**Who and why**
- Grid operators send people round outdoor substations to read gauges and look for hot joints. They want a wheeled inspection robot that patrols the paved paths alone, stops at taught points and aims a zoom camera and a thermal imager.
- 200 robots a year.

**Getting about**
- At most 1,000 mm long, 600 mm wide, 1,150 mm high and 90 kg.
- Turns round within a 1,400 mm circle.
- At least 1 m/s on the level; drives, stops and parks on 10° ramps.
- Clears 60 mm stones between its wheels.
- Finds its way without marks in the ground.

**Looking**
- Carries 1.5 kg of cameras, lenses at least 800 mm up when level.
- Aims all round without limit, and from 25° below level to 80° above.
- Half a turn in 4 s; returns to a view within 0.25°.
- Clear pictures at night and in rain.

**Power**
- 24 V; 5 hours per charge at an average of 200 W.
- Charges itself at the existing dock: two sprung fingers, one 32 mm above the other, centred 364 mm above the ground on the robot's left, just outside its wheels; 29.2 V, 7 A.

**Safety**
- On the level, stops short of kerbs, pipes and trenches. Any touch at either end stops it.
- Emergency stop to ISO 13850.
- One person can push a dead robot away.

**Surroundings**
- Outdoors all year: rain, dust, sun, frost.
- Takes a person leaning on its body with 300 N.
- Battery changed in 10 minutes without lifting the robot.

**Cost**
- Aim: €14,000 to build, bought sensors included, and €60,000 for all tooling.
- Processes and suppliers are open.

---

**What a ramp and a narrow path ask for**

I size the drives at the limit of 90 kg. A 10° ramp pulls with 90 × 9.81 × sin 10° = 153 N, and rolling adds about 18 N. On a 280 mm tyre that is 12 N m at each of two driven wheels. Speeding up at 2.5 m/s² adds 90 × 2.5 × 0.14 / 2 = 16 N m for a moment.

| Choice | Taken | Also weighed | Why it loses |
|---|---|---|---|
| Wheels | two driven in front, two casters behind | car steering, 432 wheelbase, 45° lock | sweeps about 1.8 m |
| Drive motors | right-angle gearboxes | straight gearmotors | 135 a side is free inboard of the axle housing; the motor alone takes 124 |
| Scanner | on a rear tower, looking back | same tower, looking forwards | the camera unit blocks its view |
| Head drives | worm | belt with brake | a brake on each axis costs more |
| Body | rotationally moulded | injection moulded | one mould this big would use up the tooling aim |

Turning about the drive axle, the farthest corner is the rear bumper's: √(270² + 576²) = 636, so the circle is 1,272.

**Keeping the casters on the ground**

Each 0.64 N m servo motor drives through 40:1: 0.64 × 40 × 0.8 = 20 N m rated, 50 peak. 3,000 rpm gives 1.1 m/s. The motors point backwards and 30° up, over the floor cover.

The battery lies over the casters. I estimate the centre of mass 143 behind the axle and 332 high. Uphill, 57 % of the weight stays on the driven wheels, so the tyres need a grip of tan 10° / 0.57 = 0.31. Speeding up there at 2.5 m/s² asks for (153 + 225) / (497 − 159) = 1.1. Stopping so backwards downhill, when the casters have swung forwards, asks for (153 + 225) / (425 − 190) = 1.6. Both are more than wet rubber gives: gentler ramps for slopes, and their stopping distances, have to be worked out.

Backward torque can lift the tail. At a light 70 kg this starts at 70 × 9.81 × 143/332 × 0.14/2 = 20.7 N m a wheel. The drivers therefore limit it to 18, and the spring brakes are set to 0.37 to 0.41 N m. They hold at least 0.37 × 40 = 14.8 N m; parking on the ramp needs 10.7.

Each axle runs in two 6204 bearings, 39 between centres, with the wheel 53.5 outside them. At 3 g a wheel carries about 930 N, and 930 × 53.5 / 785 mm³ gives 63 MPa in the 20 mm C45 axle. An inward skid against a kerb is worse: 600 N at the tread adds 600 × 140 / 785 = 107 MPa to the 21 of the standing weight. The sum is 128. At the wheel's keyseat, which leaves 642 mm³, it is 131 + 13 = 144, under half of normalised C45's yield point of 305. Only the 21 reverse at each turn: with a notch factor of 3 that is 63, against a fatigue limit near 250.

**A camera column that ignores the body**

A plastic body moves with heat and damp, so it can't carry the cameras. Two folded 3 mm aluminium portals rise from the steel tub's walls to a 10 mm head plate. An insulating phenolic plate with the electronics hangs in them.

The 48 tread blocks beat at 60 Hz at 1.1 m/s and at 11 Hz at 0.2 m/s. The column should ring between the two; I estimate 25 Hz, to be tested.

**Aiming the head**

Both axes use one set of parts: a NEMA 23 stepper, a single-start worm and a bought 60-tooth bronze wheel. The lead angle is 4.1° and the efficiency about 45 %, so the worm locks itself. Brackets slide to set 0.05 mm of tooth play, which is 0.1° at a 30 mm radius. Pan power and data pass through a slip ring.

| Axis | Needs | Has |
|---|---|---|
| Wheel | 12 N m on the ramp, 28 speeding up | 20 rated, 50 peak |
| Tilt | 7.6 kg × 9.81 × 0.14 m = 10.4 N m, about 11.5 with heavier cameras | 0.56 × 60 × 0.45 = 15 N m at 30°/s |
| Pan | about 3 N m on a ramp (estimate) | 0.3 × 60 × 0.45 = 8 N m at 60°/s |
| Wiper | 1.5 N × 0.052 m = 0.08 N m at a friction of 1 | 0.3 N m |

The two pan bearings stand only 20 apart, which keeps the unit low. Each g of side shock loads them with about 1.1 kN, against a static rating near 3 kN, so they take 2 g but not 3.

**Seeing first, touching second**

Two ground sensors, 118.5 up and dipped 15°, meet the ground 380 ahead of the bumper. Stopping from 1.1 m/s takes 1.1² / (2 × 2.5) = 242 mm, about 290 with reaction time. Four ultrasonic sensors watch ahead.

Backwards, the casters would be the first to find a trench. Two more ground sensors therefore hang under the tail, 143 up and at the same dip, and meet the ground 477 behind the rear bumper, over a width of 690. From 0.2 m/s the robot stops in 0.2² / (2 × 2.5) = 8 mm, about 17 with reaction time.

Both bumpers are 540 wide, like the wheels, which would stand 42 outside bars of 456. Each bumper slides 18 on two rods. A push on the rear loop's top acts 154 above them. In dirty plain bushes 82 apart, 2 × 0.3 × 154 / 82 = 1.1, and the rod locks; so they run in ball bushes. About 16 of travel remains after the switch opens, enough only from 0.2 m/s. Near anything it sees, and backwards, the robot creeps at that speed.

The stop button makes the drivers ramp down in 0.44 s. The contactor opens after 0.6 s and the brakes fall.

**A body that grows**

The nylon may grow 1 % and shrink 0.3 %. Fixed at the nose, its tail would move 8 mm; located at the axle, it moves 5. Nose and tail slide on flanged sleeves. Doors sit on aluminium frames held by 2.5 mm of elastic adhesive. Two rubber buffers under the roof land on the rear portal when someone leans there.

**Making 200 a year**

| Pieces | Material | Process and what it asks |
|---|---|---|
| Body, tower | PA6 | rotational moulding: even 4 and 3 mm walls, openings routed afterwards |
| Tub, deck, battery bridge | mild steel S235 | laser, bend, weld |
| Portals, mast, flat covers, doors | aluminium 5052-H32 | laser, bend or roll |
| Head shell, pan housing, bumpers, rims, lamp pods | aluminium A356 | sand casting; seats machined |
| Collar, tower cap, finger grips | ABS | vacuum forming: draft, round edges |
| Sensor holders, arm covers, small housings | PA12 | powder printing, no tool |
| Stub axle, worm, pan shaft | steel C45 | turning, ground seats |
| Tilt shaft | stainless steel 303 | turning, milled keyseats |
| Pedestal, axle housings, worm brackets | aluminium 6061-T6 | turning, milling |

Simple moulds, patterns and sheet work serve the tooling aim. Motors, gearboxes, casters, tyres, scanner and cameras are bought.

**Power, dock and cables**

5 h × 200 W is 1,000 Wh; the 25.6 V, 50 Ah pack holds 1,280. A slide pushes the charging contacts out by 80, to 284 from the centreline, past the tyres at 270. The head's cable winds loosely round the tilt shaft, then runs through its bore and inside an arm cover, so no loop hangs outside.

The battery's cells must not be charged below freezing, and a shelter at the dock won't warm them. The pack therefore has an 80 W heater fed by the dock, and its board bars charging below 5 °C. From −20 °C that takes about 9.6 kg × 1.1 kJ/(kg K) × 25 K = 264 kJ. With some 30 W lost to the air, 50 W are left, so it lasts 264,000 / 50 = 5,280 s, or 1.5 hours.

**Assembly and service**

Chassis, drives, casters and bumpers come first. The portals and electronics are built as a rack on a bench and lowered into the tub. Then come body, wheels, tower and the finished camera unit. The battery slides out to the left after six panel screws and two clamp screws. Motors and drivers come out downwards once the floor cover is off.

**Check against the brief**

The model that follows doesn't have the changes asked for below yet. All of them hold up its release.

| Target | Result |
|---|---|
| Size | met: 877 × 540 × 1,018 at the worst tilt (746 + √(176² + 208²)) |
| 90 kg | first estimate 70, the parts add up nearer 80; to be weighed |
| Turning circle | met: 1,272 |
| 1 m/s | met: 1.1 |
| 10° ramp | torque and brakes met; grip missed at 2.5 m/s², gentler ramps to be worked out; wet grip to be tested |
| 60 mm stones | met between the casters: 67 under the lowest screw heads; missed within 13 of their tyres, where the forks reach down to 49: casters with higher axles are needed |
| Navigation without marks | to be tested |
| Lens height | met: 890 |
| 1.5 kg of cameras | met by tilt torque |
| Aim range | aiming met: endless; −30° to +90°. The view straight back is missed lower than 9° down, where the tower's top hides it: (867 − 817) / 317 = tan 9°. The tower must become lower |
| Half turn in 4 s | 3 s at full speed; ramps to be tested |
| Return within 0.25° | 0.1° tooth play; the rest to be tested |
| Night and rain | lamps, wiper, demister; to be tested |
| 5 hours | met with a new pack: 6.4 h at 200 W; in frost to be tested |
| Dock | contact spacing, height and reach met; docking and charging in frost to be tested |
| Stops short of kerbs | forwards 290 against 380, backwards 17 against 477; both to be tested |
| Touch | a switch behind each bumper, force to be tested; missed above and beside the loops (230 high in front, 330 behind), at the wheels above the bars, and under the bars (114 up in front, 161 behind), where a foot can get to tyres and casters: there the robot feels nothing. Nose, tail and tower need pressure-sensitive edges; their run past hatch, sonars, controls and the scanner's slot, and what reads them, have to be worked out. The bars need aprons in front of tyres and casters, which push the bumper in; how low they reach, and how they keep clear of the ground sensors' view, has to be worked out too |
| ISO 13850 | to be assessed; the button still needs a yellow background, and its circuit a proof of at least PL c |
| Pushing it away | a button lifts the brakes, fed by the battery or, if that is flat, through the charging socket; to be tested |
| Weather, battery change | to be tested |
| 300 N lean | missed for a level push from behind at the roof: 300 × 0.518 = 155 N m tip it forwards, and its weight holds only 80 × 9.81 × 0.143 = 112. A support ahead of the drive wheels, or weight moved back, has to be worked out; the body's strength is to be tested |
| Cost | not costed; build and tooling both have to be before release |

The weak spots are my own trade-offs, and all stay open:
- Something that steps in nearer than the stopping distance still drives the bumper to its end. At 1.1 m/s that can knock a person down, so a scanner in the nose, safety-rated for outdoor use, must slow the robot to 0.2 m/s before anyone gets that near. Its field and its room between the sonars and above the loop have to be worked out, and it strains the cost aim. Its weight ahead of the axle also lowers the 20.7 N m that lifts the tail, and the brakes can reach 0.41 × 40 / 0.8 = 20.5; they must be set lower, but above the 10.7 for parking.
- Down a 10° ramp at 90 kg, the 18 N m limit leaves 257/90 − 1.7 = 1.15 m/s², or over 0.5 m to stop from full speed. On slopes over 3°, which the inertial unit reads, the computer therefore holds the robot to 0.7 m/s: 0.7² / (2 × 1.15) = 213 mm, about 245 with reaction time. Where it would creep at 0.2 m/s, it is held to 0.15 there: 0.15² / (2 × 1.15) = 10 mm, about 13 with the switch's reaction time, within the bumper's 16; from 0.2 it would take 21. Both are to be tested.
- The scanner can't see ahead. The ground sensors see only a line, 380 ahead and 477 behind: what lies nearer when the robot sets off or has turned, they miss. Sensors that look down close to both bumpers and beside the casters must be added.
- A side shock of 3 g would overload the closely spaced pan bearings and could dent their tracks. They must stand more than 3 × 1.1 / 3 × 20 = 22 apart, or be larger.
- A full charge takes 50/7 = 7 hours. In hard frost up to 1.5 hours of warming come first, and then the heater must still make up for the 30 W lost, which takes 30/29.2 = 1 A of the dock's 7. The charge itself then lasts 50/6 = 8.3 hours, so it is nearly 10 in all.

design.py (build123d, millimetres) builds the pieces and their assembly, and ends with product, the parts list, where each made piece names the folder of its shop programs. Its other words: bodies: what moves as one, the first standing still; joins: how the copies of a body hold; joints: a tree, each at 0 in the pose drawn; stops: copies that meet at the end of a range; couples: gears, screws, belts and cables; followers: pushed along until they touch; rolls: how it runs on the floor; springs: their two ends; cables: drawn only; order: each copy with the way it comes from, and how far; show: about six seconds of the product at work; along: threaded on before the wire is fixed; yearly: how many are made in a year; spec: the ratings, loads, sizes and flows of such a product; drives: what moves each axis; tools: tool points with their payload. Part 1 of 6:

FILE: design.py
"""Wheeled substation inspection robot: two driven wheels, two casters, a scanner tower and a pan-tilt camera head.

x runs across, -y is forward, and the origin lies on the floor under the drive axle. +x is the robot's left.
"""
from functools import cache
from math import acos, atan, cos, degrees, pi, radians, sin, tan

from build123d import *


ADD, CUT, KEEP = Mode.ADD, Mode.SUBTRACT, Mode.INTERSECT
X, Y, Z = Vector(1, 0, 0), Vector(0, 1, 0), Vector(0, 0, 1)
SIDES = (-1, 1)


def grid(us, vs):
    return [(u, v) for u in us for v in vs]


def both(u):
    return (-u, u)


def polar(radius, angle):
    return (radius * cos(radians(angle)), radius * sin(radians(angle)))


def ring(d, count, start=45):
    return [polar(d / 2, start + 360 * k / count) for k in range(count)]


PAN, TILT = 66, 28
TILT_DOWN, TILT_UP, TILT_HOME = -32, 92, -28  # the stops lie 2 degrees beyond the working range

# Fits: bearings sit k5 on shafts and N7 in aluminium; keyed hubs slide on H7
SHAFT_PRESS, SEAT_PRESS, SEAL_PRESS, PIN_PRESS, SLIDE_FIT, LEAD_IN = 0.006, 0.012, 0.25, 0.03, 0.02, 0.6
# Gaskets of closed-cell foam are drawn free
FOAM_T, SEAL_T, STOP_D, STOP_HOLE, THICK_FOAM = 1.5, 1, 10, 9.6, 3
GASKET_RIM = 3  # under the sheet covers of head, pan housing and tower: self-adhesive, grade ASTM D1056 2A1

# Wheels and casters
AXLE_Z, TRACK = 140, 475
TYRE_D, TYRE_BORE, TYRE_W, TREAD_BLOCKS, TREAD_DEPTH = 280, 201.5, 65, 48, 3  # stretched 2 % on the rim
RIM_D, RIM_LIP_D, RIM_INSIDE_D, RIM_W, RIM_X = 206, 216, 195, 58, 207
SPOKES, SPOKE_ROOT, SPOKE_TIP, SPOKE_T, SPOKE_FACE = 5, 27, 46, 9, 53
HUB_D, HUB_W, HUB_RECESS, CAP_D, CAP_H = 44, 42, 36, 80, 6
CAP_SCREWS = ring(62, 3, 90)
CASTER_X, CASTER_Y, CASTER_D, CASTER_W, CASTER_TRAIL, CASTER_H = 141, 432, 125, 30, 38, 159
CASTER_BOLTS = grid(both(30), both(40))  # caster plate 80 x 60, M8

WALL, BODY_HALF, BODY_EDGE = 4, 200, 18
NOSE_Y, TAIL_Y, SKIRT_Z, TAIL_SKIRT_Z, ROOF_Z = -252, 524, 134, 162, 518
KNEE_Z, KNEE_R, SLOPE = 278, 100, 36
ROOF_END_Y, TAIL_TOP_Z, STEP_Y = 286, 315, (286, 300)
PLINTH_HALF, PLINTH_Z, PLINTH_FOOT, PLINTH_LEAN = 168, 480, (520, 310), 10
PAN_Y = 60
NECK_W, NECK_L, NECK_R, NECK_Z, NECK_TAPER = 206, 270, 92, 540, 18
BAND_H, COLLAR_R, COLLAR_Z, COLLAR_HOLE, CAP_WALL = 11, 91, 578, 124, 2
COLLAR_SCREWS = grid(both(66), both(98))
ROOF_SCREWS = grid(both(118), [160])
DOME_AT, DOME_Z, DOME_D = (148, -66), 526, 48
DOME_HOLE, DOME_FOOT_Z = 34, 496
ARCH_R, FENDER_R, FENDER_W = 154, 167, 57
LINER_R, LINER_Z, LINER_FORK, LINER_NOTCH, FILTER_D, FILTER_T = 188, 141, (60, 128), 28.3, 116, 4
GRILLE_AT, GRILLE_D, GRILLE_SLOTS, GRILLE_PITCH, GRILLE_SLOT = (-6, 401), 106, 10, 10, 4.5
PANEL_T, GASKET_T, SEAM, LEDGE, LAP, FRAME_T = 3, 1.5, 1.5, 11, 10, 2.5
# The covers' frames lie on a thick elastic bond, which lets the nylon move; a narrow strip of soft foam is squeezed by 30 %
BOND_T, STRIP_T, STRIP_AT, STANDOFF_D, LOBE_D = 2.5, 5, (1.5, 10), 7.1, 22
FRAME_DEPTH = WALL + BOND_T
PANEL_CORNERS = [(71, 493), (71, 362), (246, 210), (501, 210), (501, 301), (277, 493)]
PANEL_SCREWS = [(93, 470), (94, 372), (255, 233), (479, 233), (479, 291), (269, 470)]
PANEL_GRIP, GRIP_L, GRIP_W, GRIP_DEPTH = (181, 426), 100, 24, 8
HATCH_HALF, HATCH_Z, HATCH_GRIP_Z = 171, (209, 489), 421
HATCH_SCREWS = grid(both(146), (234, 470))
SONARS = grid(both(116), (322, 456))
SONAR_D, SONAR_HOLDER_D, SONAR_SEAT, SONAR_STEM = 18, 26, (18, 22), (12, 20)  # 10 of the stem stay free for an M12 socket, IEC 61076-2-101
REFLECTORS, REFLECTOR_D = grid(both(163), [177]), 38
WHIPS, WHIP_H = grid(both(143), [380]), 245
STUB_AT, STUB_Z, STUB_H = (-215, -188), 258, 162
STUB_POD_SCREWS = [(-190, 216), (-214, 216)]
CHARGE_AT, CHARGE_W, CHARGE_H, CHARGE_STROKE, CHARGE_PLAY, LIP_PRESS = (-106, 364), 44, 52, 80, 3, 2.5
CONTROL_Z, PANEL_HOLE = 425, 22.5  # IEC 60947-5-1 panel holes of 22
CONTROL_X = STOP_X, ISOLATOR_X, SOCKET_X, RELEASE_X = 90, 20, -50, -110
SHELL_SCREWS = [(x, y, z) for y, z in ((-236, SKIRT_Z), (508, TAIL_SKIRT_Z)) for x in (-160, -35, 35, 160)]
# The nylon grows with heat and damp and shrinks in frost. The arch liners locate it on the axle, and nose and tail slide
SHELL_GROWTH, SHELL_SHRINK = 0.01, 0.003
MEAN_GROWTH = (SHELL_GROWTH - SHELL_SHRINK) / 2
SLIDER_D, SLIDER_PLAY, SLIDER_T, SLIDER_HOLES, SLIDER_FLANGES = 7, 0.1, 1.5, (12, 16), (20, 28)  # at the nose and at the tail
DEEP_FOAM, BUFFER_D, BUFFER_H = 8, 15, 20

# Bumpers
BUMPER_HALF, BUMPER_H, BUMPER_T, BUMPER_WRAP, BUMPER_EDGE, BUMPER_BLEND = 270, 34, 28, 58, 4, 7  # as wide as the tyres
FRONT_BUMPER, REAR_BUMPER = (-273, 124), (548, 176)  # y of the inner face, z of the guide rods
BUMPER_TRAVEL, BUMPER_WALL, BUMPER_POCKETS, NOTCH_DEPTH = 18, 5, ((6, 59), (81, 242)), 28
ROD_X, ROD_UP, ROD_D, ROD_SOCKET = 70, (9.5, 15), 12, 22  # ROD_UP: above the lower edge of the front and the rear bar
GUIDE_W, GUIDE_H, GUIDE_Y, BALL_BUSH = 42, 28, (56, 168), (21, 30)  # LM12UU ball bushes
GUIDE_SCREWS, GUIDE_SEAT_Y, ROD_PRESS = grid(both(15.5), (82, 108)), (-200, -106), 0.04
SPRING_D, SPRING_WIRE, SPRING_SEAT_T = 18, 1.4, 2.5
SPRING_L = GUIDE_Y[0] - SPRING_SEAT_T
SWITCH_W, SWITCH_H, SWITCH_Y, SWITCH_SINK, SWITCH_GAP = 30, 16, (22, 60), 3, 0.6
SWITCH_SCREWS, GROMMET_D, SPLIT_GROMMET_D = grid(both(10), [40]), 8, 18
LOOP_HALF, LOOP_BAR, LOOP_T, LOOP_H, REAR_LOOP_H = 138, 17, 15, 81, 135

# Tower
TOWER_HALF, TOWER_Y, TOWER_TOP, TOWER_R, TOWER_WALL = 80, (362, 465), 803, 12, 3
FOOT_HALF, FOOT_Y, FOOT_H = 90, (350, 479), 23
FOOT_GAP, FOOT_SEAL = 6, (8, 1)  # plinth and tower grow by 4 into this gap, which a hollow seal fills
CHIN_Y, CHIN_Z, SLOT_Z, SLOT_Y, TOWER_CAP_Z = 507, 646, (732, 785), 449, (797, 817)
COVER_HALF, COVER_Z = 66, (512, 792)
MAST_CATCHES, CAP_CATCHES = grid(both(COVER_HALF - 8), (524, 675)), grid(both(COVER_HALF - 8), [782])
TOWER_COVER_SCREWS = MAST_CATCHES + CAP_CATCHES
SCANNER_BOLTS, TOWER_SCREWS = grid([385], (692, 767)), grid([443], (554, 603))
LIMITERS = {6: (6.4, 10, (16, 1)), 4: (4.3, 6, (9, 0.8))}  # the side screws clamp the mast through sleeves in the tower's wall
CHIN_SEAMS, SEAM_R, SEAM_DEPTH = (690, 712), 2, 0.8
CAP_PLAY, SILL_T, SILL_PLAY, EYE_D = 1.8, 2.5, 2, 74

# Chassis
STEEL_T, TUB_HALF, TUB_Y, TUB_Z, TUB_CHINE = 2.5, 188, (-205, 280), (71, 200), (165, 94)
FLOOR_Z, SUMP_END_Y, BAY_Z = TUB_Z[0] + STEEL_T, 56, SKIRT_Z - STEEL_T
LEDGE_Y, DECK_Y, DECK_T = -247, (262, 523), 3
DECK_Z = CASTER_H + DECK_T
DRAINS, DRAIN_D = grid(both(145), (-30, 42)), 5
BELLY_HALF, BELLY_WING, BELLY_Y, BELLY_Z, BELLY_T = 153, 174, (-240, -80), (91, 112), 1.5
BELLY_SCREWS = grid(both(135), (-185, -100))
TUB_SCREWS = [(-185, 120)]  # inside, each holds a clip of the harness, which is not drawn
# Two sensors look out between bumper and belly pan, and meet the ground in a line 380 ahead of the bumper
GROUND_EYE, GROUND_DIP, GROUND_SENSOR, GROUND_SCREWS, PERCH_Z = (118, -238, 118.5), 15, (40, 22, 12), grid(both(12.7), [9]), 95
GROUND_LEAD_Y, GROUND_GROMMET_X = 9, 152
# Two more look out backwards from under the deck, above the casters' tyres, and meet the ground 477 behind the rear bumper
TAIL_EYE, TAIL_PERCH_Y, TAIL_GROMMET = (519, 143), 493, (36, 470)
SHELF_Z, SHELF_Y, PLATE_T, TOP_PLATE_Z, HEAD_PLATE_HALF, HEAD_PLATE_T = 287.5, (-162, 254), 6, 501.5, 100, 10
# Two folded portals, bolted to the tub's walls, carry the head plate; of each pair of sizes the front one is first
PORTAL_Y, PORTAL_FOOT, PORTAL_LEG_X, PORTAL_WAIST_Z = (-55, 180), (100, 138), (115, 140), (335, 470)
PORTAL_T, PORTAL_TOE_X, PORTAL_KNEE_Z, PORTAL_BEAM, PORTAL_LIP, PORTAL_FLANGE, DRIVER_HOLE = 3, 160, 400, (95, 450), 26, (67, 44, 24), 16
PORTAL_BOLTS, PORTAL_TAB = [grid((15, 56), (foot + 11, 176)) for foot in PORTAL_FOOT], (158, 47)
TAB_SCREWS, LIP_SCREWS = grid(both(168), [57]), grid((-85, -30, 30, 85), [-15])
# The battery lies over the casters, and slides out through the left side panel's opening
BATTERY, BATTERY_Y, BATTERY_Z, BATTERY_PLAY, BATTERY_PLUG, BATTERY_PLUG_H = (340, 156, 110), 348, 226, 1.5, (148, -50), 14
TRAY_T, TRAY_H, STRAP_T, PAD_T, PAD_GAP = 1.5, 48, 2.5, 5, 3.5
CLAMP_X, CLAMP_H, CLAMP_SCREWS = BATTERY[0] / 2 + PAD_GAP, 24, grid(both(92), [36])
BRIDGE_HALF, BRIDGE_Z, EARTH_STUD = 125, BATTERY_Z + BATTERY[2] + BATTERY_PLAY + STEEL_T, (112, 330)
BAY_Y, BAY_OPENING, BAY_SCREWS, BAY_COVER_T = 172, (270, 170), grid((-140, -47, 47, 140), both(95)), 3
MAST_HALF, MAST_Y, MAST_TOP, MAST_T, MAST_PORTS = 74.5, (TOWER_Y[0] + TOWER_WALL + 0.1, 452), 790, 3, grid(both(15), [440])  # the tower's front wall lies on it, the others stand 2.5 and more clear
MAST_TOE_Y, MAST_KNEE_Z, MAST_STUDS = 300, 416, grid(both(90), (310, 415))
SCANNER_HALF, SCANNER_Y, SCANNER_Z = 51, 401, 676
SCANNER_EYE, SCANNER_BRACKET_HALF = (0, SCANNER_Y + 58), MAST_HALF - MAST_T - 0.3
SCANNER_SCREWS = grid(both(38), (700, 760))
FAN_X, FAN_SCREWS, FAN_FEET = 163, grid(both(35.75), both(35.75)), grid(both(30), [13])  # 80 mm fan, holes 71.5 apart
ACTUATOR_X, ACTUATOR_W, ACTUATOR_ROD, CHARGE_X, CHARGE_T, CONTACT_T = (-10, 150), 35, 16, 187, 14, 3
CHARGE_SLEEVE_L, CHARGE_WALL, TERMINAL_AT, TERMINAL_SLOT = CHARGE_STROKE, 2.5, (-2.5, 0), (19, 12)
RING_LUG, BARREL_X, BARREL_D, BARREL_Z = (4.3, 8, 0.8), 8, 4, (4, 10)  # DIN 46234 4-2.5, angled
STOOL_L, ACTUATOR_SCREWS, STOOL_SCREWS = 102, grid((15, 88), both(13)), grid((15, 88), both(47))
CONTACT_UP, CONTACT_SCREWS = 16, grid(both(14), [0])
# Cased electronics: length, width, height, and where each stands; an ear at each end takes a screw
UNITS = {"Computer": ((200, 140, 58), [(0, 92, SHELF_Z, 0)]), "Radio": ((100, 56, 30), [(62, -22, SHELF_Z, 0)]),
         "Motion controller": ((120, 70, 32), [(-82, -112, SHELF_Z, 0)]), "Inertial unit": ((44, 44, 24), [(-85, -22, SHELF_Z, 0)]),
         "Contactor": ((48, 40, 56), [(82, 190, SHELF_Z, 0)]), "Main fuse": ((56, 24, 26), [(110, 234, SHELF_Z, 0)]), "Safety relay": ((98, 23, 112), [(130, 105, SHELF_Z, 90)]),
         "Servo driver": ((130, 40, 90), [(x, 160, SHELF_Z - PLATE_T, 270) for x in both(28)])}
SOCKETS = {"Computer": 6, "Radio": 4, "Motion controller": 14, "Inertial unit": 1, "Contactor": 3, "Main fuse": 2, "Safety relay": 3, "Servo driver": 6, "Video server": 8}
EAR, EAR_T, SOCKET_H = 14, STRAP_T, 6
SHELF_HOLE, SHELF_HOLE_D, BEND_RADII = (-25, -22), 36, 3.2
POWER_BOARD, POWER_BOARD_AT, POWER_BOARD_SCREWS, BOARD_T, SPACER_H = (174, 84), (-49, 209), grid((-82, 0, 82), both(37)), 1.6, 8
POWER_PLUGS = {"supply": (79, -20), "dock": (79, 0), "socket": (79, 22), "coil": (52, -27), "computer": (38, -27), "radio": (24, -27), "head": (10, -27), "front bumper": (-4, -27),
               "right fan": (-18, -27), "controller": (-50, -27), "scanner": (38, 27), "left fan": (26, 27), "rear bumper": (14, 27), "release": (2, 27), "left driver": (-17, 27),
               "right driver": (-41, 27), "right ground": (-29, 27), "left ground": (62, 27), "safety relay": (-3, 3)}

# Wheel drives: distances from the centre plane
GEARBOX_X, GEARBOX_W, GEARBOX_SNOUT, GEARBOX_RATIO = (65, 135), 80, 75, 40
MOTOR_RISE = 30  # the motors point backwards and up, over the bay's cover
AXLE_D, AXLE_TAIL_D, AXLE_X, AXLE_BEARINGS = 20, 17, (68, 247), (138, 177)
AXLE_HOUSING_D, SPIGOT_D, SPIGOT_X, SLEEVE_D, AXLE_SEAL = 84, 56, 200, 28, (28, 42, 7)
AXLE_BOLTS = ring(72, 4)
WHEEL_KEY, GEARBOX_KEY = (6, 32, 227), (5, 36, 114)  # DIN 6885 A: width, length, middle
KEY_DEPTH = {5: (3, 2.3), 6: (3.5, 2.8), 8: (4, 3.3)}  # DIN 6885: in the shaft, in the hub
SERVO_W, SERVO_L, BRAKE_L, ENCODER_L, SERVO_SCREWS = 60, 72, 32, 20, ring(70, 4)  # 60 mm servo flange, pilot 50
BEARINGS = {6204: (20, 28.6, 47, 14), 6805: (25, 28.8, 37, 7), 6901: (12, 15.8, 24, 6), 609: (9, 13.8, 24, 7)}  # bore, over the inner ring, outside, width

# Pan unit: x across, y backwards from the pan axis, z from the floor
PEDESTAL_D, PEDESTAL_Z, PEDESTAL_BORE, PEDESTAL_TOP = 120, 596, 100, 10
PEDESTAL_PILOT, PEDESTAL_SKIRT, PEDESTAL_KEY, PEDESTAL_SCREW_Z = 116, 42, (6, 3), -35
LUG_ANGLES, LUG_W, LUG_T, LUG_SCREWS = (30, 150, 270), 34, 3, grid([77], both(9))  # a screw faces each side panel and the hatch
PAN_FOOT_D, PAN_FOOT_FLATS, PAN_FOOT_T, PAN_PILOT_D = 92, 70, 5, 46
PAN_FOOT_SCREWS = grid(both(27), both(28))
PAN_FOOT_H, PAN_SPIGOT_D, PAN_PRESS, PAN_DOWEL, PAN_DOWEL_D, PAN_DOWEL_L = 16, 26, 0.05, (0, 29), 4, 10
PAN_DOWEL_UP, DOWEL_SLOT_L, DOWEL_SLOT_W, DOWEL_SLOT_DEPTH = 3, 5, PAN_DOWEL_D + 0.05, 3.5  # the pilot centres the foot, and the dowel clocks it in a radial slot
HOUSING_HALF, HOUSING_Z, HOUSING_WALL, HOUSING_R, HOUSING_NOSE, HOUSING_LEAN = 74.5, 622, 5.5, 50, -55, 22
STOCK, DRAFT = 2, 1.2  # machining stock and draft of the castings
TILT_Y, TILT_Z = 31, 746
PAN_COVER_HALF, PAN_COVER_V, PAN_COVER_FLANGE, PAN_COVER_WALL = 71, (3, 172), 4, 3.5
PAN_COVER_BULGE = [(10, 17), (71, 42), (153, 36)]
PAN_COVER_SCREWS, BACK_COVER_SCREWS = grid(both(65), (15, 156)), grid(both(58), (657, 734))
BACK_COVER_HALF, BACK_COVER_Z, BACK_COVER_T = 66, (649, 742), 2
HEAD_BOARD, HEAD_BOARD_AT, HEAD_BOARD_SCREWS = (60, 76), (31, 102, 24), grid(both(26), both(34))
HEAD_PLUGS = {"slip ring": (12, -24), "pan sensor": (-14, -24), "pan motor": (-14, 20), "tilt motor": (14, 20), "head": (-10, 30), "tilt sensor": (10, 30),
              "pan encoder": (-25, 16), "tilt encoder": (25, 16)}
ARM_X, ARM_T, ARM_COVER_T = 76.5, 8, 17
ARM_SCREWS, ARM_PLUGS, ARM_COVER_SCREW = grid((-34, 0, 34), [66]), grid([12], (-52, -96)), (0, 25)

# Worm drives, the same for pan and tilt: z along the worm to its motor, y away from the mounting face
MODULE, TEETH, WORM_D, WORM_L, BACKLASH = 1, 60, 14, 24, 0.05
LEAD_ANGLE = degrees(atan(MODULE / WORM_D))
WHEEL_PITCH_R = MODULE * TEETH / cos(radians(LEAD_ANGLE)) / 2
CENTRES, WHEEL_D, THROAT_R, HOB_R = WHEEL_PITCH_R + WORM_D / 2, 63, WORM_D / 2 - MODULE, WORM_D / 2 + 1.25 * MODULE
WORM_NECK, WORM_RELIEF, WORM_COLLAR, WORM_HOLE = 11, 4.5, 15, 21
WHEEL_W, WHEEL_SPACER_L = 10, 4
SHAFT_D, SPACER_D, SPACER_L, BOSS_D, SHOULDER_D, HEAD_SEAL = 25, 30, 13, 46, 33, (30, 37, 4)
HEAD_KEY_W, HEAD_KEY_H, WHEEL_KEY_L, ARM_KEY_L = 8, 7, WHEEL_W - 0.2, ARM_T - 0.2  # DIN 6885 B for a shaft of 25, tight (P9) in shaft and hub
BRACKET_HALF, CHEEK_HALF, BRACKET_Y, BRACKET_Z, BOSS_GAP = 13.5, 16, (-30, -17, 20), (-36, -22, 23, 32), 1.5
ADJUSTER_D, ADJUSTER_PITCH, ADJUSTER_L, ADJUSTER_BORE, ADJUSTER_DEPTH, PEG_D, PEG_HOLES, LOCK_Z = 25, 1, 6, 10, 6.5, 2.5, grid(both(8), [0]), -32.5
BRACKET_SCREWS, CHEEK_Z, STAY_SCREW = grid([0], both(12)), -27, (14, 28)
PAD_EDGES, PAD_L, PAD_STOCK, PAD_HOLE, PAD_GRIP = (-10, 6), 48, 1.5, 6, 6.5  # the brackets' milled seats, wider on the side away from the wheel
VANE_R, VANE_D, VANE_L, SENSOR_GAP, SENSOR_L = 22.5, 6, 12, 0.5, 20
VANE_ANGLE = 270 + degrees(atan(-CHEEK_Z / CENTRES)) + TILT_HOME  # the sensor lies on the line from the wheel's axis to the bracket's cheek
MAGNET_D, MAGNET_T, MAGNET_SINK, ENCODER_HALF, ENCODER_T, ENCODER_SCREWS = 6, 2.5, 1, 15.5, 5, [(-12, 12), (12, -12)]
STEPPER_W, STEPPER_L, STEPPER_PILOT, STEPPER_SHAFT, STEPPER_SCREWS = 57, 41, (38.1, 1.6), 6.35, grid(both(23.57), both(23.57))  # NEMA 23
SET_SCREW_Z, MOTOR_PLAY, PILOT_DEPTH, LINK_T, CIRCLIP = 19.5, 0.9, 1.8, 1.5, (39, 1.6)  # DIN 472 groove for a bore of 37
PAN_BEARINGS, PAN_WHEEL_Z, PAN_BORE, PAN_MOUTH, TUBE_D = (629, 649), 665, 10, 14, 8
TILT_BEARING_X, TILT_WHEEL_X, TILT_END, TILT_WASHER, TILT_BORE, TILT_PORT_X = 56.5, -34.5, (20, 92.5), (20.2, 32, 1.5), 10, 20
TILT_SHOULDER, TILT_COLLAR, PORT_D = ARM_X + ARM_T - 0.5, 28.5, 9
TILT_KEYS = [(TILT_WHEEL_X, WHEEL_KEY_L), *grid(both(ARM_X + ARM_T / 2), [ARM_KEY_L])]  # middle, length
TILT_CLIPS = (TILT_BEARING_X - CIRCLIP[1], TILT_BEARING_X + BEARINGS[6805][3])  # they fix the bearing next to the wheel; the other one floats
STOP_PIN_R, STOP_PIN_D, STOP_PIN_L, SHAFT_BUSH_X = 23.5, 5, 12, (64, 76)
SLIP_RING_SCREWS = ring(35, 3, 90)

# Head: x across, y backwards and z upwards from the tilt axis
SADDLE_Z, TRAY_Z, HEAD_Z, HEAD_TOP, TRAY_FLOOR, TRAY_EDGE = 60, 72, 86, 203, 4, 10
HEAD_HALF, HEAD_CROWN, HEAD_SHOULDER, HEAD_WALL, ROOF_FALL = 102, 330, 30, 4, 2
FACE_Y, FACE_LEAN, END_CROWN, FACE_WALL, FACE_EDGE = -138, 7, 700, 11, 11
BACK_Y, BACK_Z, BACK_ROUND, BACK_EDGE = 165, 152, 120, 22
WINDOW_W, WINDOW_H, WINDOW_UP, WINDOW_DEPTH, MASK_T = 162, 92, 56, 6, 2
LENS_X, LENS_UP, LENS_D, LENS_T = 40, 58, 62, 3
WIPER_UP, WIPER_PARK, WIPER_SWEEP, WIPER_HOLE, WIPER_PRESS = 19, 16, 72, 10.2, 0.3
WIPER_HUB_Z, WIPER_SCREWS, WIPER_LEAF, WIPER_CRANK = (8, 11), grid((8, 15), [0]), (7, 0.5), (24, 42)
BLADE_AT, BLADE_L, BLADE_Z = 52, 52, (0.5, 4.5)
BLADE_SCREWS = [(BLADE_AT + x, 0) for x in both(4)]
POD_Z, POD_D, POD_FLAT, POD_Y, BEZEL_T, LAMP_D = 135, 72, 28, (-56, 66), 8, 52
LAMP_SEAT, LAMP_GAP, LAMP_GASKET_T, LAMP_L = 5, 2.3, 3, 40  # the gasket is squeezed by 23 %, and spreads against the wall of its seat
POD_SCREWS, BEZEL_SCREWS = grid((36, 96), both(17)), [polar(31, a) for a in (-110, 0, 110)]
HOOD_T, HOOD_GAP, HOOD_Y, HOOD_SKIRT, HOOD_SLOPE, VISOR_L = 1.5, 2, (-38, 299), 9, 65, 78
HOOD_SCREW_Y = (46, 272)
SADDLE_SCREWS, TRAY_SCREWS = grid(both(50), both(20)), grid(both(86), (-102, 108))
SLED_Y, SLED_Z, SLED_T = (-58, 32), 110, 2
SLED_SCREWS, CAMERA_SCREWS = grid(both(7), (-74, 48)), grid([0], (-40, -5))
ENCODER_BOX, ENCODER_Y = (100, 56, 28), 90
MIC_HOLES, MIC_D = grid(range(-100, -75, 5), [104]) + grid((-97.5, -92.5, -87.5, -82.5), [100]), 2
CHIN_COVER_HALF, CHIN_COVER_Y, CHIN_COVER_T, CHIN_SCREWS = 81, (-120, -66), 4, grid(both(73), (-112, -74))
CHIN_PORT, DESICCANT_Y, DEMISTER_Y = (90, 22), -91, -112
HEAD_CABLE_D, CABLE_GRIP, BUSH_SQUEEZE = 4, 0.3, 1.2

# ISO metric coarse threads
PITCH = {3: 0.5, 4: 0.7, 5: 0.8, 6: 1, 8: 1.25}
TAP_DRILL = {3: 2.5, 4: 3.3, 5: 4.2, 6: 5, 8: 6.8}
CLEAR = {3: 3.4, 4: 4.5, 5: 5.5, 6: 6.6, 8: 9}
CLINCH = {4: (5.4, 7.9, 2), 5: (6.4, 8.7, 2), 6: (8.7, 11, 4)}  # self-clinching nuts: hole, body, height


# ---------------------------------------------------------------- features

def outline(corners):
    """A sketch through corners (u, v) or (u, v, radius)."""
    with BuildSketch() as sketch:
        Polygon(*[c[:2] for c in corners], align=None)
        for u, v, radius in (c for c in corners if len(c) > 2):
            fillet(sketch.vertices().sort_by_distance((u, v, 0))[0], radius)
    return sketch.sketch


def rect(u0, u1, v0, v1, radius=0):
    with BuildSketch() as sketch:
        with Locations(((u0 + u1) / 2, (v0 + v1) / 2)):
            Rectangle(abs(u1 - u0), abs(v1 - v0))
        if radius:
            fillet(sketch.vertices(), radius)
    return sketch.sketch


def discs(d, centres=((0, 0),)):
    with BuildSketch() as sketch:
        with Locations(*centres):
            Circle(d / 2)
    return sketch.sketch


def slot(length, width, centre=(0, 0), angle=0):
    with BuildSketch() as sketch:
        with Locations(centre):
            SlotOverall(length, width, rotation=angle)
    return sketch.sketch


def hexagon(flats):
    with BuildSketch() as sketch:
        RegularPolygon(flats / 2, 6, major_radius=False)
    return sketch.sketch


def inset(corners, by, least=1):
    """Anticlockwise corners moved inwards, each radius about its old centre."""
    moved = []
    for before, corner, after in zip(corners[-1:] + corners[:-1], corners, corners[1:] + corners[:1]):
        a, b = ((Vector(q[:2]) - Vector(p[:2])).normalized() for p, q in ((before, corner), (corner, after)))
        point = Vector(corner[:2]) + Z.cross(a + b) * (by / (1 + a.dot(b)))
        radius = [max(r - by if a.cross(b).Z > 0 else r + by, least) for r in corner[2:]]
        moved.append((point.X, point.Y, *radius))
    return moved


def on_plane(plane, sketch, start, end, mode=ADD, taper=0):
    """Extrudes a sketch between two heights over a plane."""
    return extrude(plane.offset(start) * sketch, amount=end - start, dir=plane.z_dir, taper=taper, mode=mode)


def along_x(sketch, start, end, mode=ADD):
    """The sketch is drawn in y and z."""
    return on_plane(Plane.YZ, sketch, start, end, mode)


def along_y(sketch, start, end, mode=ADD):
    """The sketch is drawn in x and z."""
    return on_plane(Plane.XZ, sketch, -start, -end, mode)


def along_z(sketch, start, end, mode=ADD, taper=0):
    return on_plane(Plane.XY, sketch, start, end, mode, taper)


def turned(profile, mode=ADD):
    """Revolves corners (diameter, z) or (diameter, z, chamfer) about z; a negative chamfer is a radius."""
    with BuildSketch() as sketch:
        Polygon(*[(c[0] / 2, c[1]) for c in profile], align=None)
        for d, z, size in (c for c in profile if len(c) > 2):
            corner = sketch.vertices().sort_by_distance((d / 2, z, 0))[0]
            chamfer(corner, size) if size > 0 else fillet(corner, -size)
    return revolve(Plane.XZ * sketch.sketch, Axis.Z, mode=mode)


def facing(point, way=Z, x_dir=None):
    """A place whose z points the given way."""
    way = Vector(way)
    return Plane(point, x_dir=x_dir or (Y if abs(way.X) > 0.5 else X), z_dir=way).location


def holes(places, d, depth, lead=1):
    """Drills into the face at each place."""
    with Locations(*[place * Pos(0, 0, (lead - depth) / 2) for place in places]):
        Cylinder(d / 2, depth + lead, mode=CUT)


def tapped(places, d, depth):
    """Blind threads at their major diameter, with the tapping hole beneath."""
    holes(places, d, depth, 0)
    holes(places, TAP_DRILL[d], depth + 2 * PITCH[d], 0)


def countersunk(places, d, depth):
    with Locations(*places):
        CounterSinkHole(CLEAR[d] / 2, 1.12 * d, depth, 90)


def bearing_seats(places, bearing, depth, press=SEAT_PRESS):
    """Bores for a bearing's outer ring, each with its lead-in."""
    radius = (BEARINGS[bearing][2] - press) / 2
    with Locations(*places):
        CounterSinkHole(radius, radius + LEAD_IN, depth, 90)


def level(points, z, way=Z):
    return [facing((x, y, z), way) for x, y in points]


def flank(points, x, way=None):
    return [facing((x, y, z), way or X * (1 if x > 0 else -1)) for y, z in points]


def upright(points, y, way):
    return [facing((x, y, z), way) for x, z in points]


def behind(places, depth):
    """Each place seen from the far side of what is so thick."""
    return within(places, level([(0, 0)], -depth, -Z))


def within(frames, places):
    return [frame * place for frame in frames for place in places]


def strip(path, t, radius=None):
    """The section of a bent sheet: its one face follows the path, and the metal lies to the left."""
    inside = [0, *(radius if isinstance(radius, tuple) else [radius or t] * (len(path) - 2)), 0]
    points = [Vector(p) for p in path]
    ways = [(b - a).normalized() for a, b in zip(points, points[1:])]
    near, far = [], []
    for point, a, b, radius in zip(points, ways[:1] + ways, ways + ways[-1:], inside):
        other, turn = point + Z.cross(a + b) * (t / (1 + a.dot(b))), a.cross(b).Z
        radii = ((), ()) if abs(turn) < 1e-6 else ((radius + t,), (radius,)) if turn > 0 else ((radius,), (radius + t,))
        near.append((point.X, point.Y, *radii[0]))
        far.append((other.X, other.Y, *radii[1]))
    return outline(near + far[::-1])


# ---------------------------------------------------------------- standard parts

def shank(d, length):
    return [(0, -length), (d, -length, min(0.12 * d, 0.6))]


@cache
def make_cap_screw(d, length):
    head, key = {3: (5.5, 2.5), 4: (7, 3), 5: (8.5, 4), 6: (10, 5), 8: (13, 6)}[d]
    with BuildPart() as screw:
        turned([*shank(d, length), (d, 0), (head, 0), (head, d, 0.07 * d), (0, d)])
        along_z(hexagon(key), 0.45 * d, d, CUT)
    return screw.part


@cache
def make_button_screw(d, length):
    head, key = {3: (5.7, 2), 4: (7.6, 2.5), 5: (9.5, 3), 6: (10.5, 4), 8: (14, 5)}[d]
    with BuildPart() as screw:
        turned([*shank(d, length), (d, 0), (head, 0), (head, 0.08 * d), (0.8 * head, 0.36 * d, -0.4 * d), (0.46 * head, 0.55 * d), (0, 0.55 * d)])
        along_z(hexagon(key), 0.22 * d, d, CUT)
    return screw.part


@cache
def make_flat_screw(d, length):
    with BuildPart() as screw:
        turned([*shank(d, length), (d, -0.62 * d), (2.24 * d, 0), (0, 0)])
        along_z(hexagon((d + 1) / 2), -0.44 * d, 0, CUT)
    return screw.part


def make_set_screw(d, length):
    with BuildPart() as screw:
        turned([*shank(d, length), (d, 0), (0, 0)])
        along_z(hexagon(d / 2), -0.39 * length, 0, CUT)
    return screw.part


def make_hex_bolt(d, length, flats, height):
    with BuildPart() as bolt:
        turned([*shank(d, length), (d, 0), (0, 0)])
        along_z(hexagon(flats), 0, height)
    return bolt.part


def make_nut(d, flats, height):
    with BuildPart() as nut:
        along_z(hexagon(flats), 0, height)
        turned([(d, 0), (1.16 * flats, 0, 0.06 * flats), (1.16 * flats, height, 0.06 * flats), (d, height)], KEEP)
    return nut.part


def make_lock_nut(d, outside, height):  # DIN 981
    with BuildPart() as nut:
        turned([(d, 0), (outside, 0, 1.5), (outside, height, 0.5), (d, height)])
        with PolarLocations(outside / 2, 4):
            Box(4, 5, 2 * height, mode=CUT)
    return nut.part


@cache
def make_ring(bore, outside, height):
    """Washers, inserts, spacers, panes and springs; a negative height hangs under z = 0."""
    with BuildPart() as plain:
        turned([(bore, 0), (outside, 0), (outside, height), (bore, height)])
    return plain.part


@cache
def make_clinch_nut(d):
    shank, body, height = CLINCH[d]
    with BuildPart() as nut:
        turned([(d, -0.9), (shank, -0.9), (shank, 0), (body, 0), (body, height), (d, height)])
    return nut.part


def make_inner_ring(number):
    bore, middle, _, width = BEARINGS[number]
    return make_ring(bore, middle, width)


def make_outer_ring(number):
    _, middle, outside, width = BEARINGS[number]
    with BuildPart() as outer:
        turned([(middle + 0.1, 0), (outside, 0, 0.3), (outside, width, 0.3), (middle + 0.1, width)])
    return outer.part


def make_lip_seal(bore, outside, width):  # DIN 3760
    with BuildPart() as seal:
        turned([(bore, 0), (bore + 2, 0), (bore + 3, width - 1.2), (outside - 2.4, width - 1.2), (outside - 2.4, 0), (outside + SEAL_PRESS, 0, 0.4), (outside + SEAL_PRESS, width),
                (bore + 1, width), (bore, 1)])
    return seal.part


def make_key(width, length):  # DIN 6885 A, along x
    with BuildPart() as key:
        along_z(slot(length, width), 0, width)
    return key.part


def make_head_key(length):  # DIN 6885 B, along x; its square ends bear over its whole length
    with BuildPart() as key:
        along_z(rect(*both(length / 2), *both(HEAD_KEY_W / 2)), 0, HEAD_KEY_H)
        chamfer(key.edges().filter_by(Axis.X), 0.25)
    return key.part


def head_keyway(length):
    """The cutter runs out beyond both ends of the key."""
    return slot(length + HEAD_KEY_W, HEAD_KEY_W)


def keyseat(d, width, z):
    """The floor of a keyseat on the +x side of a shaft along z."""
    return facing((d / 2 - KEY_DEPTH[width][0], 0, z), X, Z)


def make_circlip():  # one turn of flat wire, which has no lugs to meet the shaft
    with BuildPart() as clip:
        add(make_ring(32.5, CIRCLIP[0], 1.5))
        along_z(rect(0, 25, *both(5)), 0, 1.5, CUT)
    return clip.part


def make_dowel(d, length):
    with BuildPart() as dowel:
        turned([(0, 0), (d, 0, d / 10), (d, length, d / 10), (0, length)])
    return dowel.part


def make_stud(d, length):  # self-clinching, its head flush in the sheet
    with BuildPart() as stud:
        turned([(0, 0), (d, 0), (d, length, 0.6), (0, length)])
    return stud.part


def make_limiter(bore, d, flange, length):
    """A flanged sleeve that takes a screw's clamping force past the wall round it."""
    with BuildPart() as sleeve:
        turned([(bore, -length), (d, -length), (d, 0), (flange[0], 0), flange, (bore, flange[1])])
    return sleeve.part


def make_board_spacer():
    with BuildPart() as spacer:
        along_z(hexagon(5.5), 0, SPACER_H)
        along_z(discs(3), -6, 0)
        along_z(discs(3), 2, SPACER_H, CUT)
    return spacer.part


# ---------------------------------------------------------------- body shell and what it carries

def nose_y(z):
    """Where the front of the shell stands at a height."""
    return NOSE_Y + max(z - KNEE_Z, 0) * tan(radians(SLOPE))


def on_nose(points, depth=0):
    """Places on the front of the shell, square to it."""
    ways = [Vector(0, *polar(1, 180 - SLOPE)) if z > KNEE_Z else -Y for _, z in points]
    return [facing(Vector(x, nose_y(z), z) - way * depth, way) for (x, z), way in zip(points, ways)]


def plinth_y(z):
    return PLINTH_FOOT[0] - (z - PLINTH_FOOT[1]) * tan(radians(PLINTH_LEAN))


def on_plinth(x):
    return facing((x, plinth_y(CONTROL_Z), CONTROL_Z), (0, *polar(1, PLINTH_LEAN)))


BODY_PROFILE = [(NOSE_Y, 60), (TAIL_Y, 60), (TAIL_Y, TAIL_TOP_Z, 30), (ROOF_END_Y, ROOF_Z, 50), (nose_y(ROOF_Z), ROOF_Z, 40), (NOSE_Y, KNEE_Z, KNEE_R)]
SKIRT_PROFILE = [(-300, SKIRT_Z), (STEP_Y[0], SKIRT_Z, 12), (STEP_Y[1], TAIL_SKIRT_Z, 12), (600, TAIL_SKIRT_Z), (600, 600), (-300, 600)]
PLINTH_PROFILE = [(250, 290), (plinth_y(290), 290), (plinth_y(PLINTH_Z), PLINTH_Z, 18), (250, PLINTH_Z)]
FENDER_X = BODY_HALF + FENDER_W


def panel_outline(by=0):
    return outline(inset([(*c, 22) for c in PANEL_CORNERS], by, 10))


def hatch_outline(by=0):
    return rect(by - HATCH_HALF, HATCH_HALF - by, HATCH_Z[0] + by, HATCH_Z[1] - by, max(18 - by, 10))


def neck_outline(z, by=0):
    by += (z - NECK_Z) * tan(radians(NECK_TAPER))
    return rect(*both(NECK_W / 2 - by), *both(NECK_L / 2 - by), NECK_R - by)


def grille_slots():
    rows = [(k - (GRILLE_SLOTS - 1) / 2) * GRILLE_PITCH for k in range(GRILLE_SLOTS)]
    return [slot(round((GRILLE_D**2 - 4 * v * v) ** 0.5), GRILLE_SLOT, (GRILLE_AT[0], GRILLE_AT[1] + v)) for v in rows]


def charge_window():
    return Pos(CHARGE_AT) * rect(*both(CHARGE_W / 2 + CHARGE_PLAY), *both(CHARGE_H / 2 + CHARGE_PLAY), 6 + CHARGE_PLAY)


def floor_opening():
    return rect(*both(BODY_HALF - 7), NOSE_Y + 30, TAIL_Y - 26, 12)


def wheel_wells():
    return [rect(side * (BODY_HALF - 20), side * (FENDER_X + 10), *both(ARCH_R), 6) for side in SIDES]


def mast_opening(front=TOWER_Y[0] + 2):
    return rect(*both(TOWER_HALF - 2), front, TOWER_Y[1] - 2, 5)


def roof_openings():
    """The plinth's opening leaves room ahead of the mast for the shell to grow backwards."""
    front = round(MAST_Y[0] * (1 - SHELL_GROWTH) - 1.5)
    return [discs(PEDESTAL_D + 6, [(0, PAN_Y)]), mast_opening(front)]


def guide_notches():
    """Where the rear bumper's springs and its switch pass the skirt."""
    foot, spring = TAIL_SKIRT_Z - 12, SPRING_D / 2 + 3
    return [rect(x - spring, x + spring, foot, REAR_BUMPER[1] + spring, 11) for x in both(ROD_X)] + [rect(*both(SWITCH_W / 2 + 2), foot, TAIL_SKIRT_Z + SWITCH_H + 3, 5)]


def blend(part, boss, radius):
    """Adds a boss, with a fillet where it meets the part."""
    before = part.part
    add(boss)
    fillet(new_edges(before, boss, combined=part.part), radius)


@cache
def body_form(by):
    """The outside of the shell, or the room inside it."""
    with BuildPart() as plinth:
        along_x(outline(inset(PLINTH_PROFILE, by)), *both(PLINTH_HALF - by))
        fillet([e for e in plinth.edges() if abs(e.center().X) > 1 and e.center().Z > 300 and e.center().Y > 300], 14 - by)
    with BuildPart() as neck:
        along_z(Pos(0, PAN_Y) * neck_outline(470, by / cos(radians(NECK_TAPER))), 470, NECK_Z - by, taper=NECK_TAPER)
        fillet(neck.faces().sort_by(Axis.Z)[-1].edges(), 7 - by)
    with BuildPart() as fenders:
        d, flare = 2 * (FENDER_R - by), 2 * FENDER_R + 18
        half = [(0, FENDER_X - by), (d, FENDER_X - by, by - 10), (d, BODY_HALF - by, -by - 8), (flare, BODY_HALF - by)]
        turned(half + [(c[0], -c[1], *c[2:]) for c in half[::-1]])
    with BuildPart() as form:
        along_x(outline(inset(BODY_PROFILE, by)), *both(BODY_HALF - by))
        fillet([e for e in form.edges() if abs(e.center().X) > 1 and e.center().Z > 100], BODY_EDGE - by)
        blend(form, plinth.part, 8 + by)
        blend(form, neck.part, 12 + by)
        add(facing((0, 0, AXLE_Z), X, -Z) * fenders.part)
        along_x(outline(inset(SKIRT_PROFILE, by)), *both(2 * BODY_HALF), KEEP)
        fillet([e for e in form.edges() if e.bounding_box().max.Z < TAIL_SKIRT_Z + 5 and not (abs(e.center().X) < 1 and 0 < e.center().Y < 400)], 6 - by)
    return form.part


def shell_holes():
    """Places and diameter of the holes that are drilled in a jig."""
    screws = flank(STUB_POD_SCREWS, -BODY_HALF) + level([(x, PAN_Y + y) for x, y in COLLAR_SCREWS], NECK_Z) + level(ROOF_SCREWS, ROOF_Z)
    return [([facing(p, -Z) for p in SHELL_SCREWS], 5), (screws, CLEAR[4]), (on_nose(REFLECTORS), CLEAR[5]), (flank([(STUB_AT[1], 236)], -BODY_HALF), 10), (level(WHIPS, PLINTH_Z), 12.5),
            (switch_screws(0, -SWITCH_H / 2 - STEEL_T), 9),
            ([on_plinth(x) for x in CONTROL_X], PANEL_HOLE)]


def make_body_shell():
    with BuildPart() as shell:
        add(body_form(0))
        add(body_form(WALL), mode=CUT)
        along_z(floor_opening(), SKIRT_Z - 1, TAIL_SKIRT_Z + WALL + 1, CUT)
        for well in wheel_wells():
            along_z(well, SKIRT_Z - 1, AXLE_Z + 1, CUT)
        along_y(hatch_outline(-SEAM), NOSE_Y - 1, nose_y(HATCH_Z[1]) + 10, CUT)
        for opening, z in zip(roof_openings(), (NECK_Z, PLINTH_Z)):
            along_z(opening, z - WALL - 2, z + 1, CUT)
        along_x(panel_outline(-SEAM) + discs(2 * ARCH_R, [(0, AXLE_Z)]) + grille_slots(), *both(FENDER_X + 1), CUT)
        along_x(charge_window(), BODY_HALF - 10, BODY_HALF + 1, CUT)
        along_z(discs(DOME_HOLE, [DOME_AT]), DOME_FOOT_Z, DOME_Z, CUT)
        for notch in guide_notches():
            along_y(notch, TAIL_Y - NOTCH_DEPTH, TAIL_Y + 1, CUT)
        for places, d in shell_holes():
            with Locations(*places):
                Cylinder(d / 2, 2 * WALL + 4, mode=CUT)
    return shell.part


def make_lamp_boss():
    """Bonded on, as it would lock the shell in its mould"""
    with BuildPart() as boss:
        along_z(discs(DOME_D + 4, [DOME_AT]), DOME_FOOT_Z, DOME_Z)
        fillet(boss.edges().sort_by(Axis.Z)[-1], 1.5)
        add(body_form(0), mode=CUT)
        along_z(discs(DOME_HOLE, [DOME_AT]), DOME_FOOT_Z, DOME_Z - WALL, CUT)
        holes(level([DOME_AT], DOME_Z), PANEL_HOLE, WALL)
    return boss.part


def slider_holes(screws):
    """Each lies in the middle of its slider's travel."""
    return [facing((round(x * (1 + MEAN_GROWTH)), round(y * (1 + MEAN_GROWTH)), z)) for x, y, z in screws]


def make_nose_slider():
    return make_limiter(CLEAR[4], SLIDER_D, (SLIDER_FLANGES[0], SLIDER_T), STEEL_T + SLIDER_PLAY)


def make_shell_slider():
    return make_limiter(CLEAR[4], SLIDER_D, (SLIDER_FLANGES[1], SLIDER_T), DECK_T + SLIDER_PLAY)


def make_arch_liner():
    """Bonded inside the shell, it closes the wheel arch; its fork straddles the axle housing's spigot and locates the shell lengthwise"""
    half, foot = LINER_FORK
    with BuildPart() as liner:
        along_x(discs(2 * LINER_R, [(0, AXLE_Z)]), *both(PANEL_T / 2))
        split(bisect_by=Plane.XY.offset(LINER_Z))
        fillet(liner.edges().filter_by(Axis.X).group_by(Axis.Z)[0], 3)
        along_x(rect(*both(half), foot, LINER_Z), *both(PANEL_T / 2))
        along_x(rect(*both(LINER_NOTCH), 0, AXLE_Z + LINER_NOTCH + 2, 26), *both(PANEL_T), CUT)
        fillet(liner.edges().filter_by(Axis.X).group_by(Axis.Z)[0], 6)
    return liner.part


def make_arch_seal():
    """Drawn free in the gap of 5 between the liner and the tub's wall, which opens to 7 as the shell grows"""
    with BuildPart() as seal:
        along_x(rect(*both(LINER_R - 10), LINER_Z + 1, TUB_Z[1] - 2, 3), *both(DEEP_FOAM / 2))
        along_x(rect(*both(LINER_R - 24), 0, TUB_Z[1] - 16, 6), *both(DEEP_FOAM), CUT)
    return seal.part


def make_charge_seal():  # a foam wiper round the contact block, squeezed by more than the shell's growth moves it
    with BuildPart() as lip:
        along_z(rect(*both(CHARGE_W / 2 + 10), *both(CHARGE_H / 2 + 10), 12), 0, DEEP_FOAM)
        along_z(rect(*both(CHARGE_W / 2 - LIP_PRESS), *both(CHARGE_H / 2 - LIP_PRESS), 6 - LIP_PRESS), 0, DEEP_FOAM, CUT)
    return lip.part


def make_neck_seal():  # under the collar, stretched round the pedestal
    return make_ring(PEDESTAL_D - 2.5, COLLAR_HOLE + 20, THICK_FOAM)

def nose_sheet(depth, t, by):
    """A sheet that follows the nose so deep under it, with its edge so far inside the hatch's."""
    foot, top = HATCH_Z[0] + by - depth, HATCH_Z[1] - (by - depth) * cos(radians(SLOPE))
    with BuildPart() as sheet:
        path = inset([(nose_y(top) + 50, top - 50 * tan(radians(SLOPE))), (nose_y(top), top), (NOSE_Y, KNEE_Z), (NOSE_Y, foot), (0, foot)], depth)[1:4]
        along_x(strip(path, t, KNEE_R - depth - t), *both(HATCH_HALF - by))
        fillet([e for e in sheet.edges() if abs(e.length - t) < 0.01 and not foot + depth + 1 < e.center().Z < top - 20], 20 - by)
    return sheet.part


def grip_outline(by=0):
    return rect(*both(GRIP_L / 2 + by), *both(GRIP_W / 2 + by), 6 + by)


def sonar_slot(by=0):
    """Where a level sleeve passes the sloping hatch."""
    shift = PANEL_T * tan(radians(SLOPE)) / 2
    with BuildSketch() as opening:
        with Locations((0, shift)):
            Ellipse(SONAR_HOLDER_D / 2 + 0.3 + by, SONAR_HOLDER_D / 2 / cos(radians(SLOPE)) + shift + 0.1 + by)
    return opening.sketch


def make_hatch():
    with BuildPart() as hatch:
        add(nose_sheet(0, PANEL_T, 0))
        for place, opening in zip(on_nose([(0, HATCH_GRIP_Z), *SONARS]), [grip_outline()] + [sonar_slot(0.2)] * len(SONARS)):
            on_plane(Plane(place), opening, -PANEL_T - 1, 1, CUT)
        holes(on_nose(HATCH_SCREWS), 5, 5)
    return hatch.part


def hatch_ring(depth, t, outer, inner):
    with BuildPart() as rim:
        add(nose_sheet(depth, t, outer))
        add(nose_sheet(depth - 1, t + 2, inner), mode=CUT)
    return rim.part


def make_hatch_gasket():
    return hatch_ring(FRAME_DEPTH - STRIP_T, STRIP_T, *STRIP_AT)


def make_hatch_bond():
    return hatch_ring(WALL, BOND_T, -LAP, -SEAM)


def make_hatch_frame():  # bonded behind the shell's wall, with a lobe in each corner for a screw
    corners = [(x + 9 * u, z + 8 * v) for (x, z), (u, v) in zip(HATCH_SCREWS, grid(SIDES, SIDES))]
    with BuildPart() as opening:
        add(nose_sheet(WALL, 2 * WALL, LEDGE))
        holes(on_nose(corners), 2 * LOBE_D, 4 * WALL)
    with BuildPart() as frame:
        add(nose_sheet(FRAME_DEPTH, FRAME_T, -LAP))
        add(opening.part, mode=CUT)
        holes(on_nose(HATCH_SCREWS), STANDOFF_D, 4 * WALL)
    return frame.part


def make_side_panel():
    with BuildPart() as panel:
        along_x(panel_outline(), *both(PANEL_T / 2))
        along_x(Pos(PANEL_GRIP) * grip_outline() + discs(5, PANEL_SCREWS), *both(PANEL_T), CUT)
    return panel.part


def panel_ring(t, outer, opening):
    with BuildPart() as rim:
        along_x(panel_outline(outer), *both(t / 2))
        along_x(outline(inset(BODY_PROFILE, BODY_EDGE - 1)), *both(t), KEEP)
        along_x(opening, *both(t), CUT)
    return rim.part


def make_panel_gasket():
    return panel_ring(STRIP_T, STRIP_AT[0], panel_outline(STRIP_AT[1]))


def make_panel_bond():
    return panel_ring(BOND_T, -LAP, panel_outline(-SEAM))


def make_panel_frame():  # bonded behind the shell's wall, with a lobe in each corner for a screw
    with BuildSketch() as opening:
        add(panel_outline(LEDGE))
        for corner, screw in zip(PANEL_CORNERS, PANEL_SCREWS):
            SlotCenterPoint(corner, screw, LOBE_D, mode=CUT)
        add(discs(STANDOFF_D, PANEL_SCREWS))
    return panel_ring(FRAME_T, -LAP, opening.sketch)


@cache
def grip_form(by):
    """The hollow of a finger grip on its flange, or what the sheet covers; z points into the robot."""
    with BuildPart() as cup:
        along_z(grip_outline(by - 1.5), -1, GRIP_DEPTH + by, taper=5)
        fillet(cup.faces().sort_by(Axis.Z)[-1].edges(), 2.5 + by)
    with BuildPart() as form:
        along_z(rect(*both(GRIP_L / 2 + 8), *both(GRIP_W / 2 + 8)), -1.2, by)
        blend(form, cup.part, 2.5 - by)
    return form.part


def make_finger_grip():
    with BuildPart() as grip:
        add(grip_form(GASKET_T))
        add(grip_form(0), mode=CUT)
    return grip.part


def make_antenna_pod():
    y = STUB_AT[1]
    with BuildPart() as pod:
        along_x(outline([(y - 42, 198, 6), (y + 12, 198, 6), (y + 12, STUB_Z, 5), (y - 16, STUB_Z, 8), (y - 42, 230, 8)]), -BODY_HALF - 28, -BODY_HALF)
        fillet(pod.faces().sort_by(Axis.X)[0].edges(), 4)
        along_x(rect(y - 12, y + 9, 226, STUB_Z - 4, 2), -BODY_HALF - 24, -BODY_HALF, CUT)
        holes(level([STUB_AT], STUB_Z), 8.5, 6)
        holes(flank(STUB_POD_SCREWS, -BODY_HALF, X), 5, 8)
    return pod.part


def make_sonar_holder():
    """A level sleeve whose flange lies behind the sloping hatch; the origin is on the hatch's face."""
    hatch = Plane(facing((0, 0, 0), (0, *polar(1, 180 - SLOPE))))
    with BuildPart() as holder:
        along_y(discs(SONAR_HOLDER_D), -12, SONAR_SEAT[1])
        fillet(holder.faces().sort_by(Axis.Y)[0].edges(), 2)
        on_plane(hatch, sonar_slot(4), -PANEL_T - 2.5, -PANEL_T)
        along_y(discs(SONAR_D + 0.4), -20, SONAR_SEAT[0], CUT)
        along_y(discs(SONAR_STEM[0] + 0.5), *SONAR_SEAT, CUT)
    return holder.part


def make_sonar():
    d, length = SONAR_STEM
    with BuildPart() as sonar:
        turned([(0, -length), (d, -length), (d, 0), (SONAR_D, 0), (SONAR_D, 29, 0.5), (0, 29)])
    return sonar.part
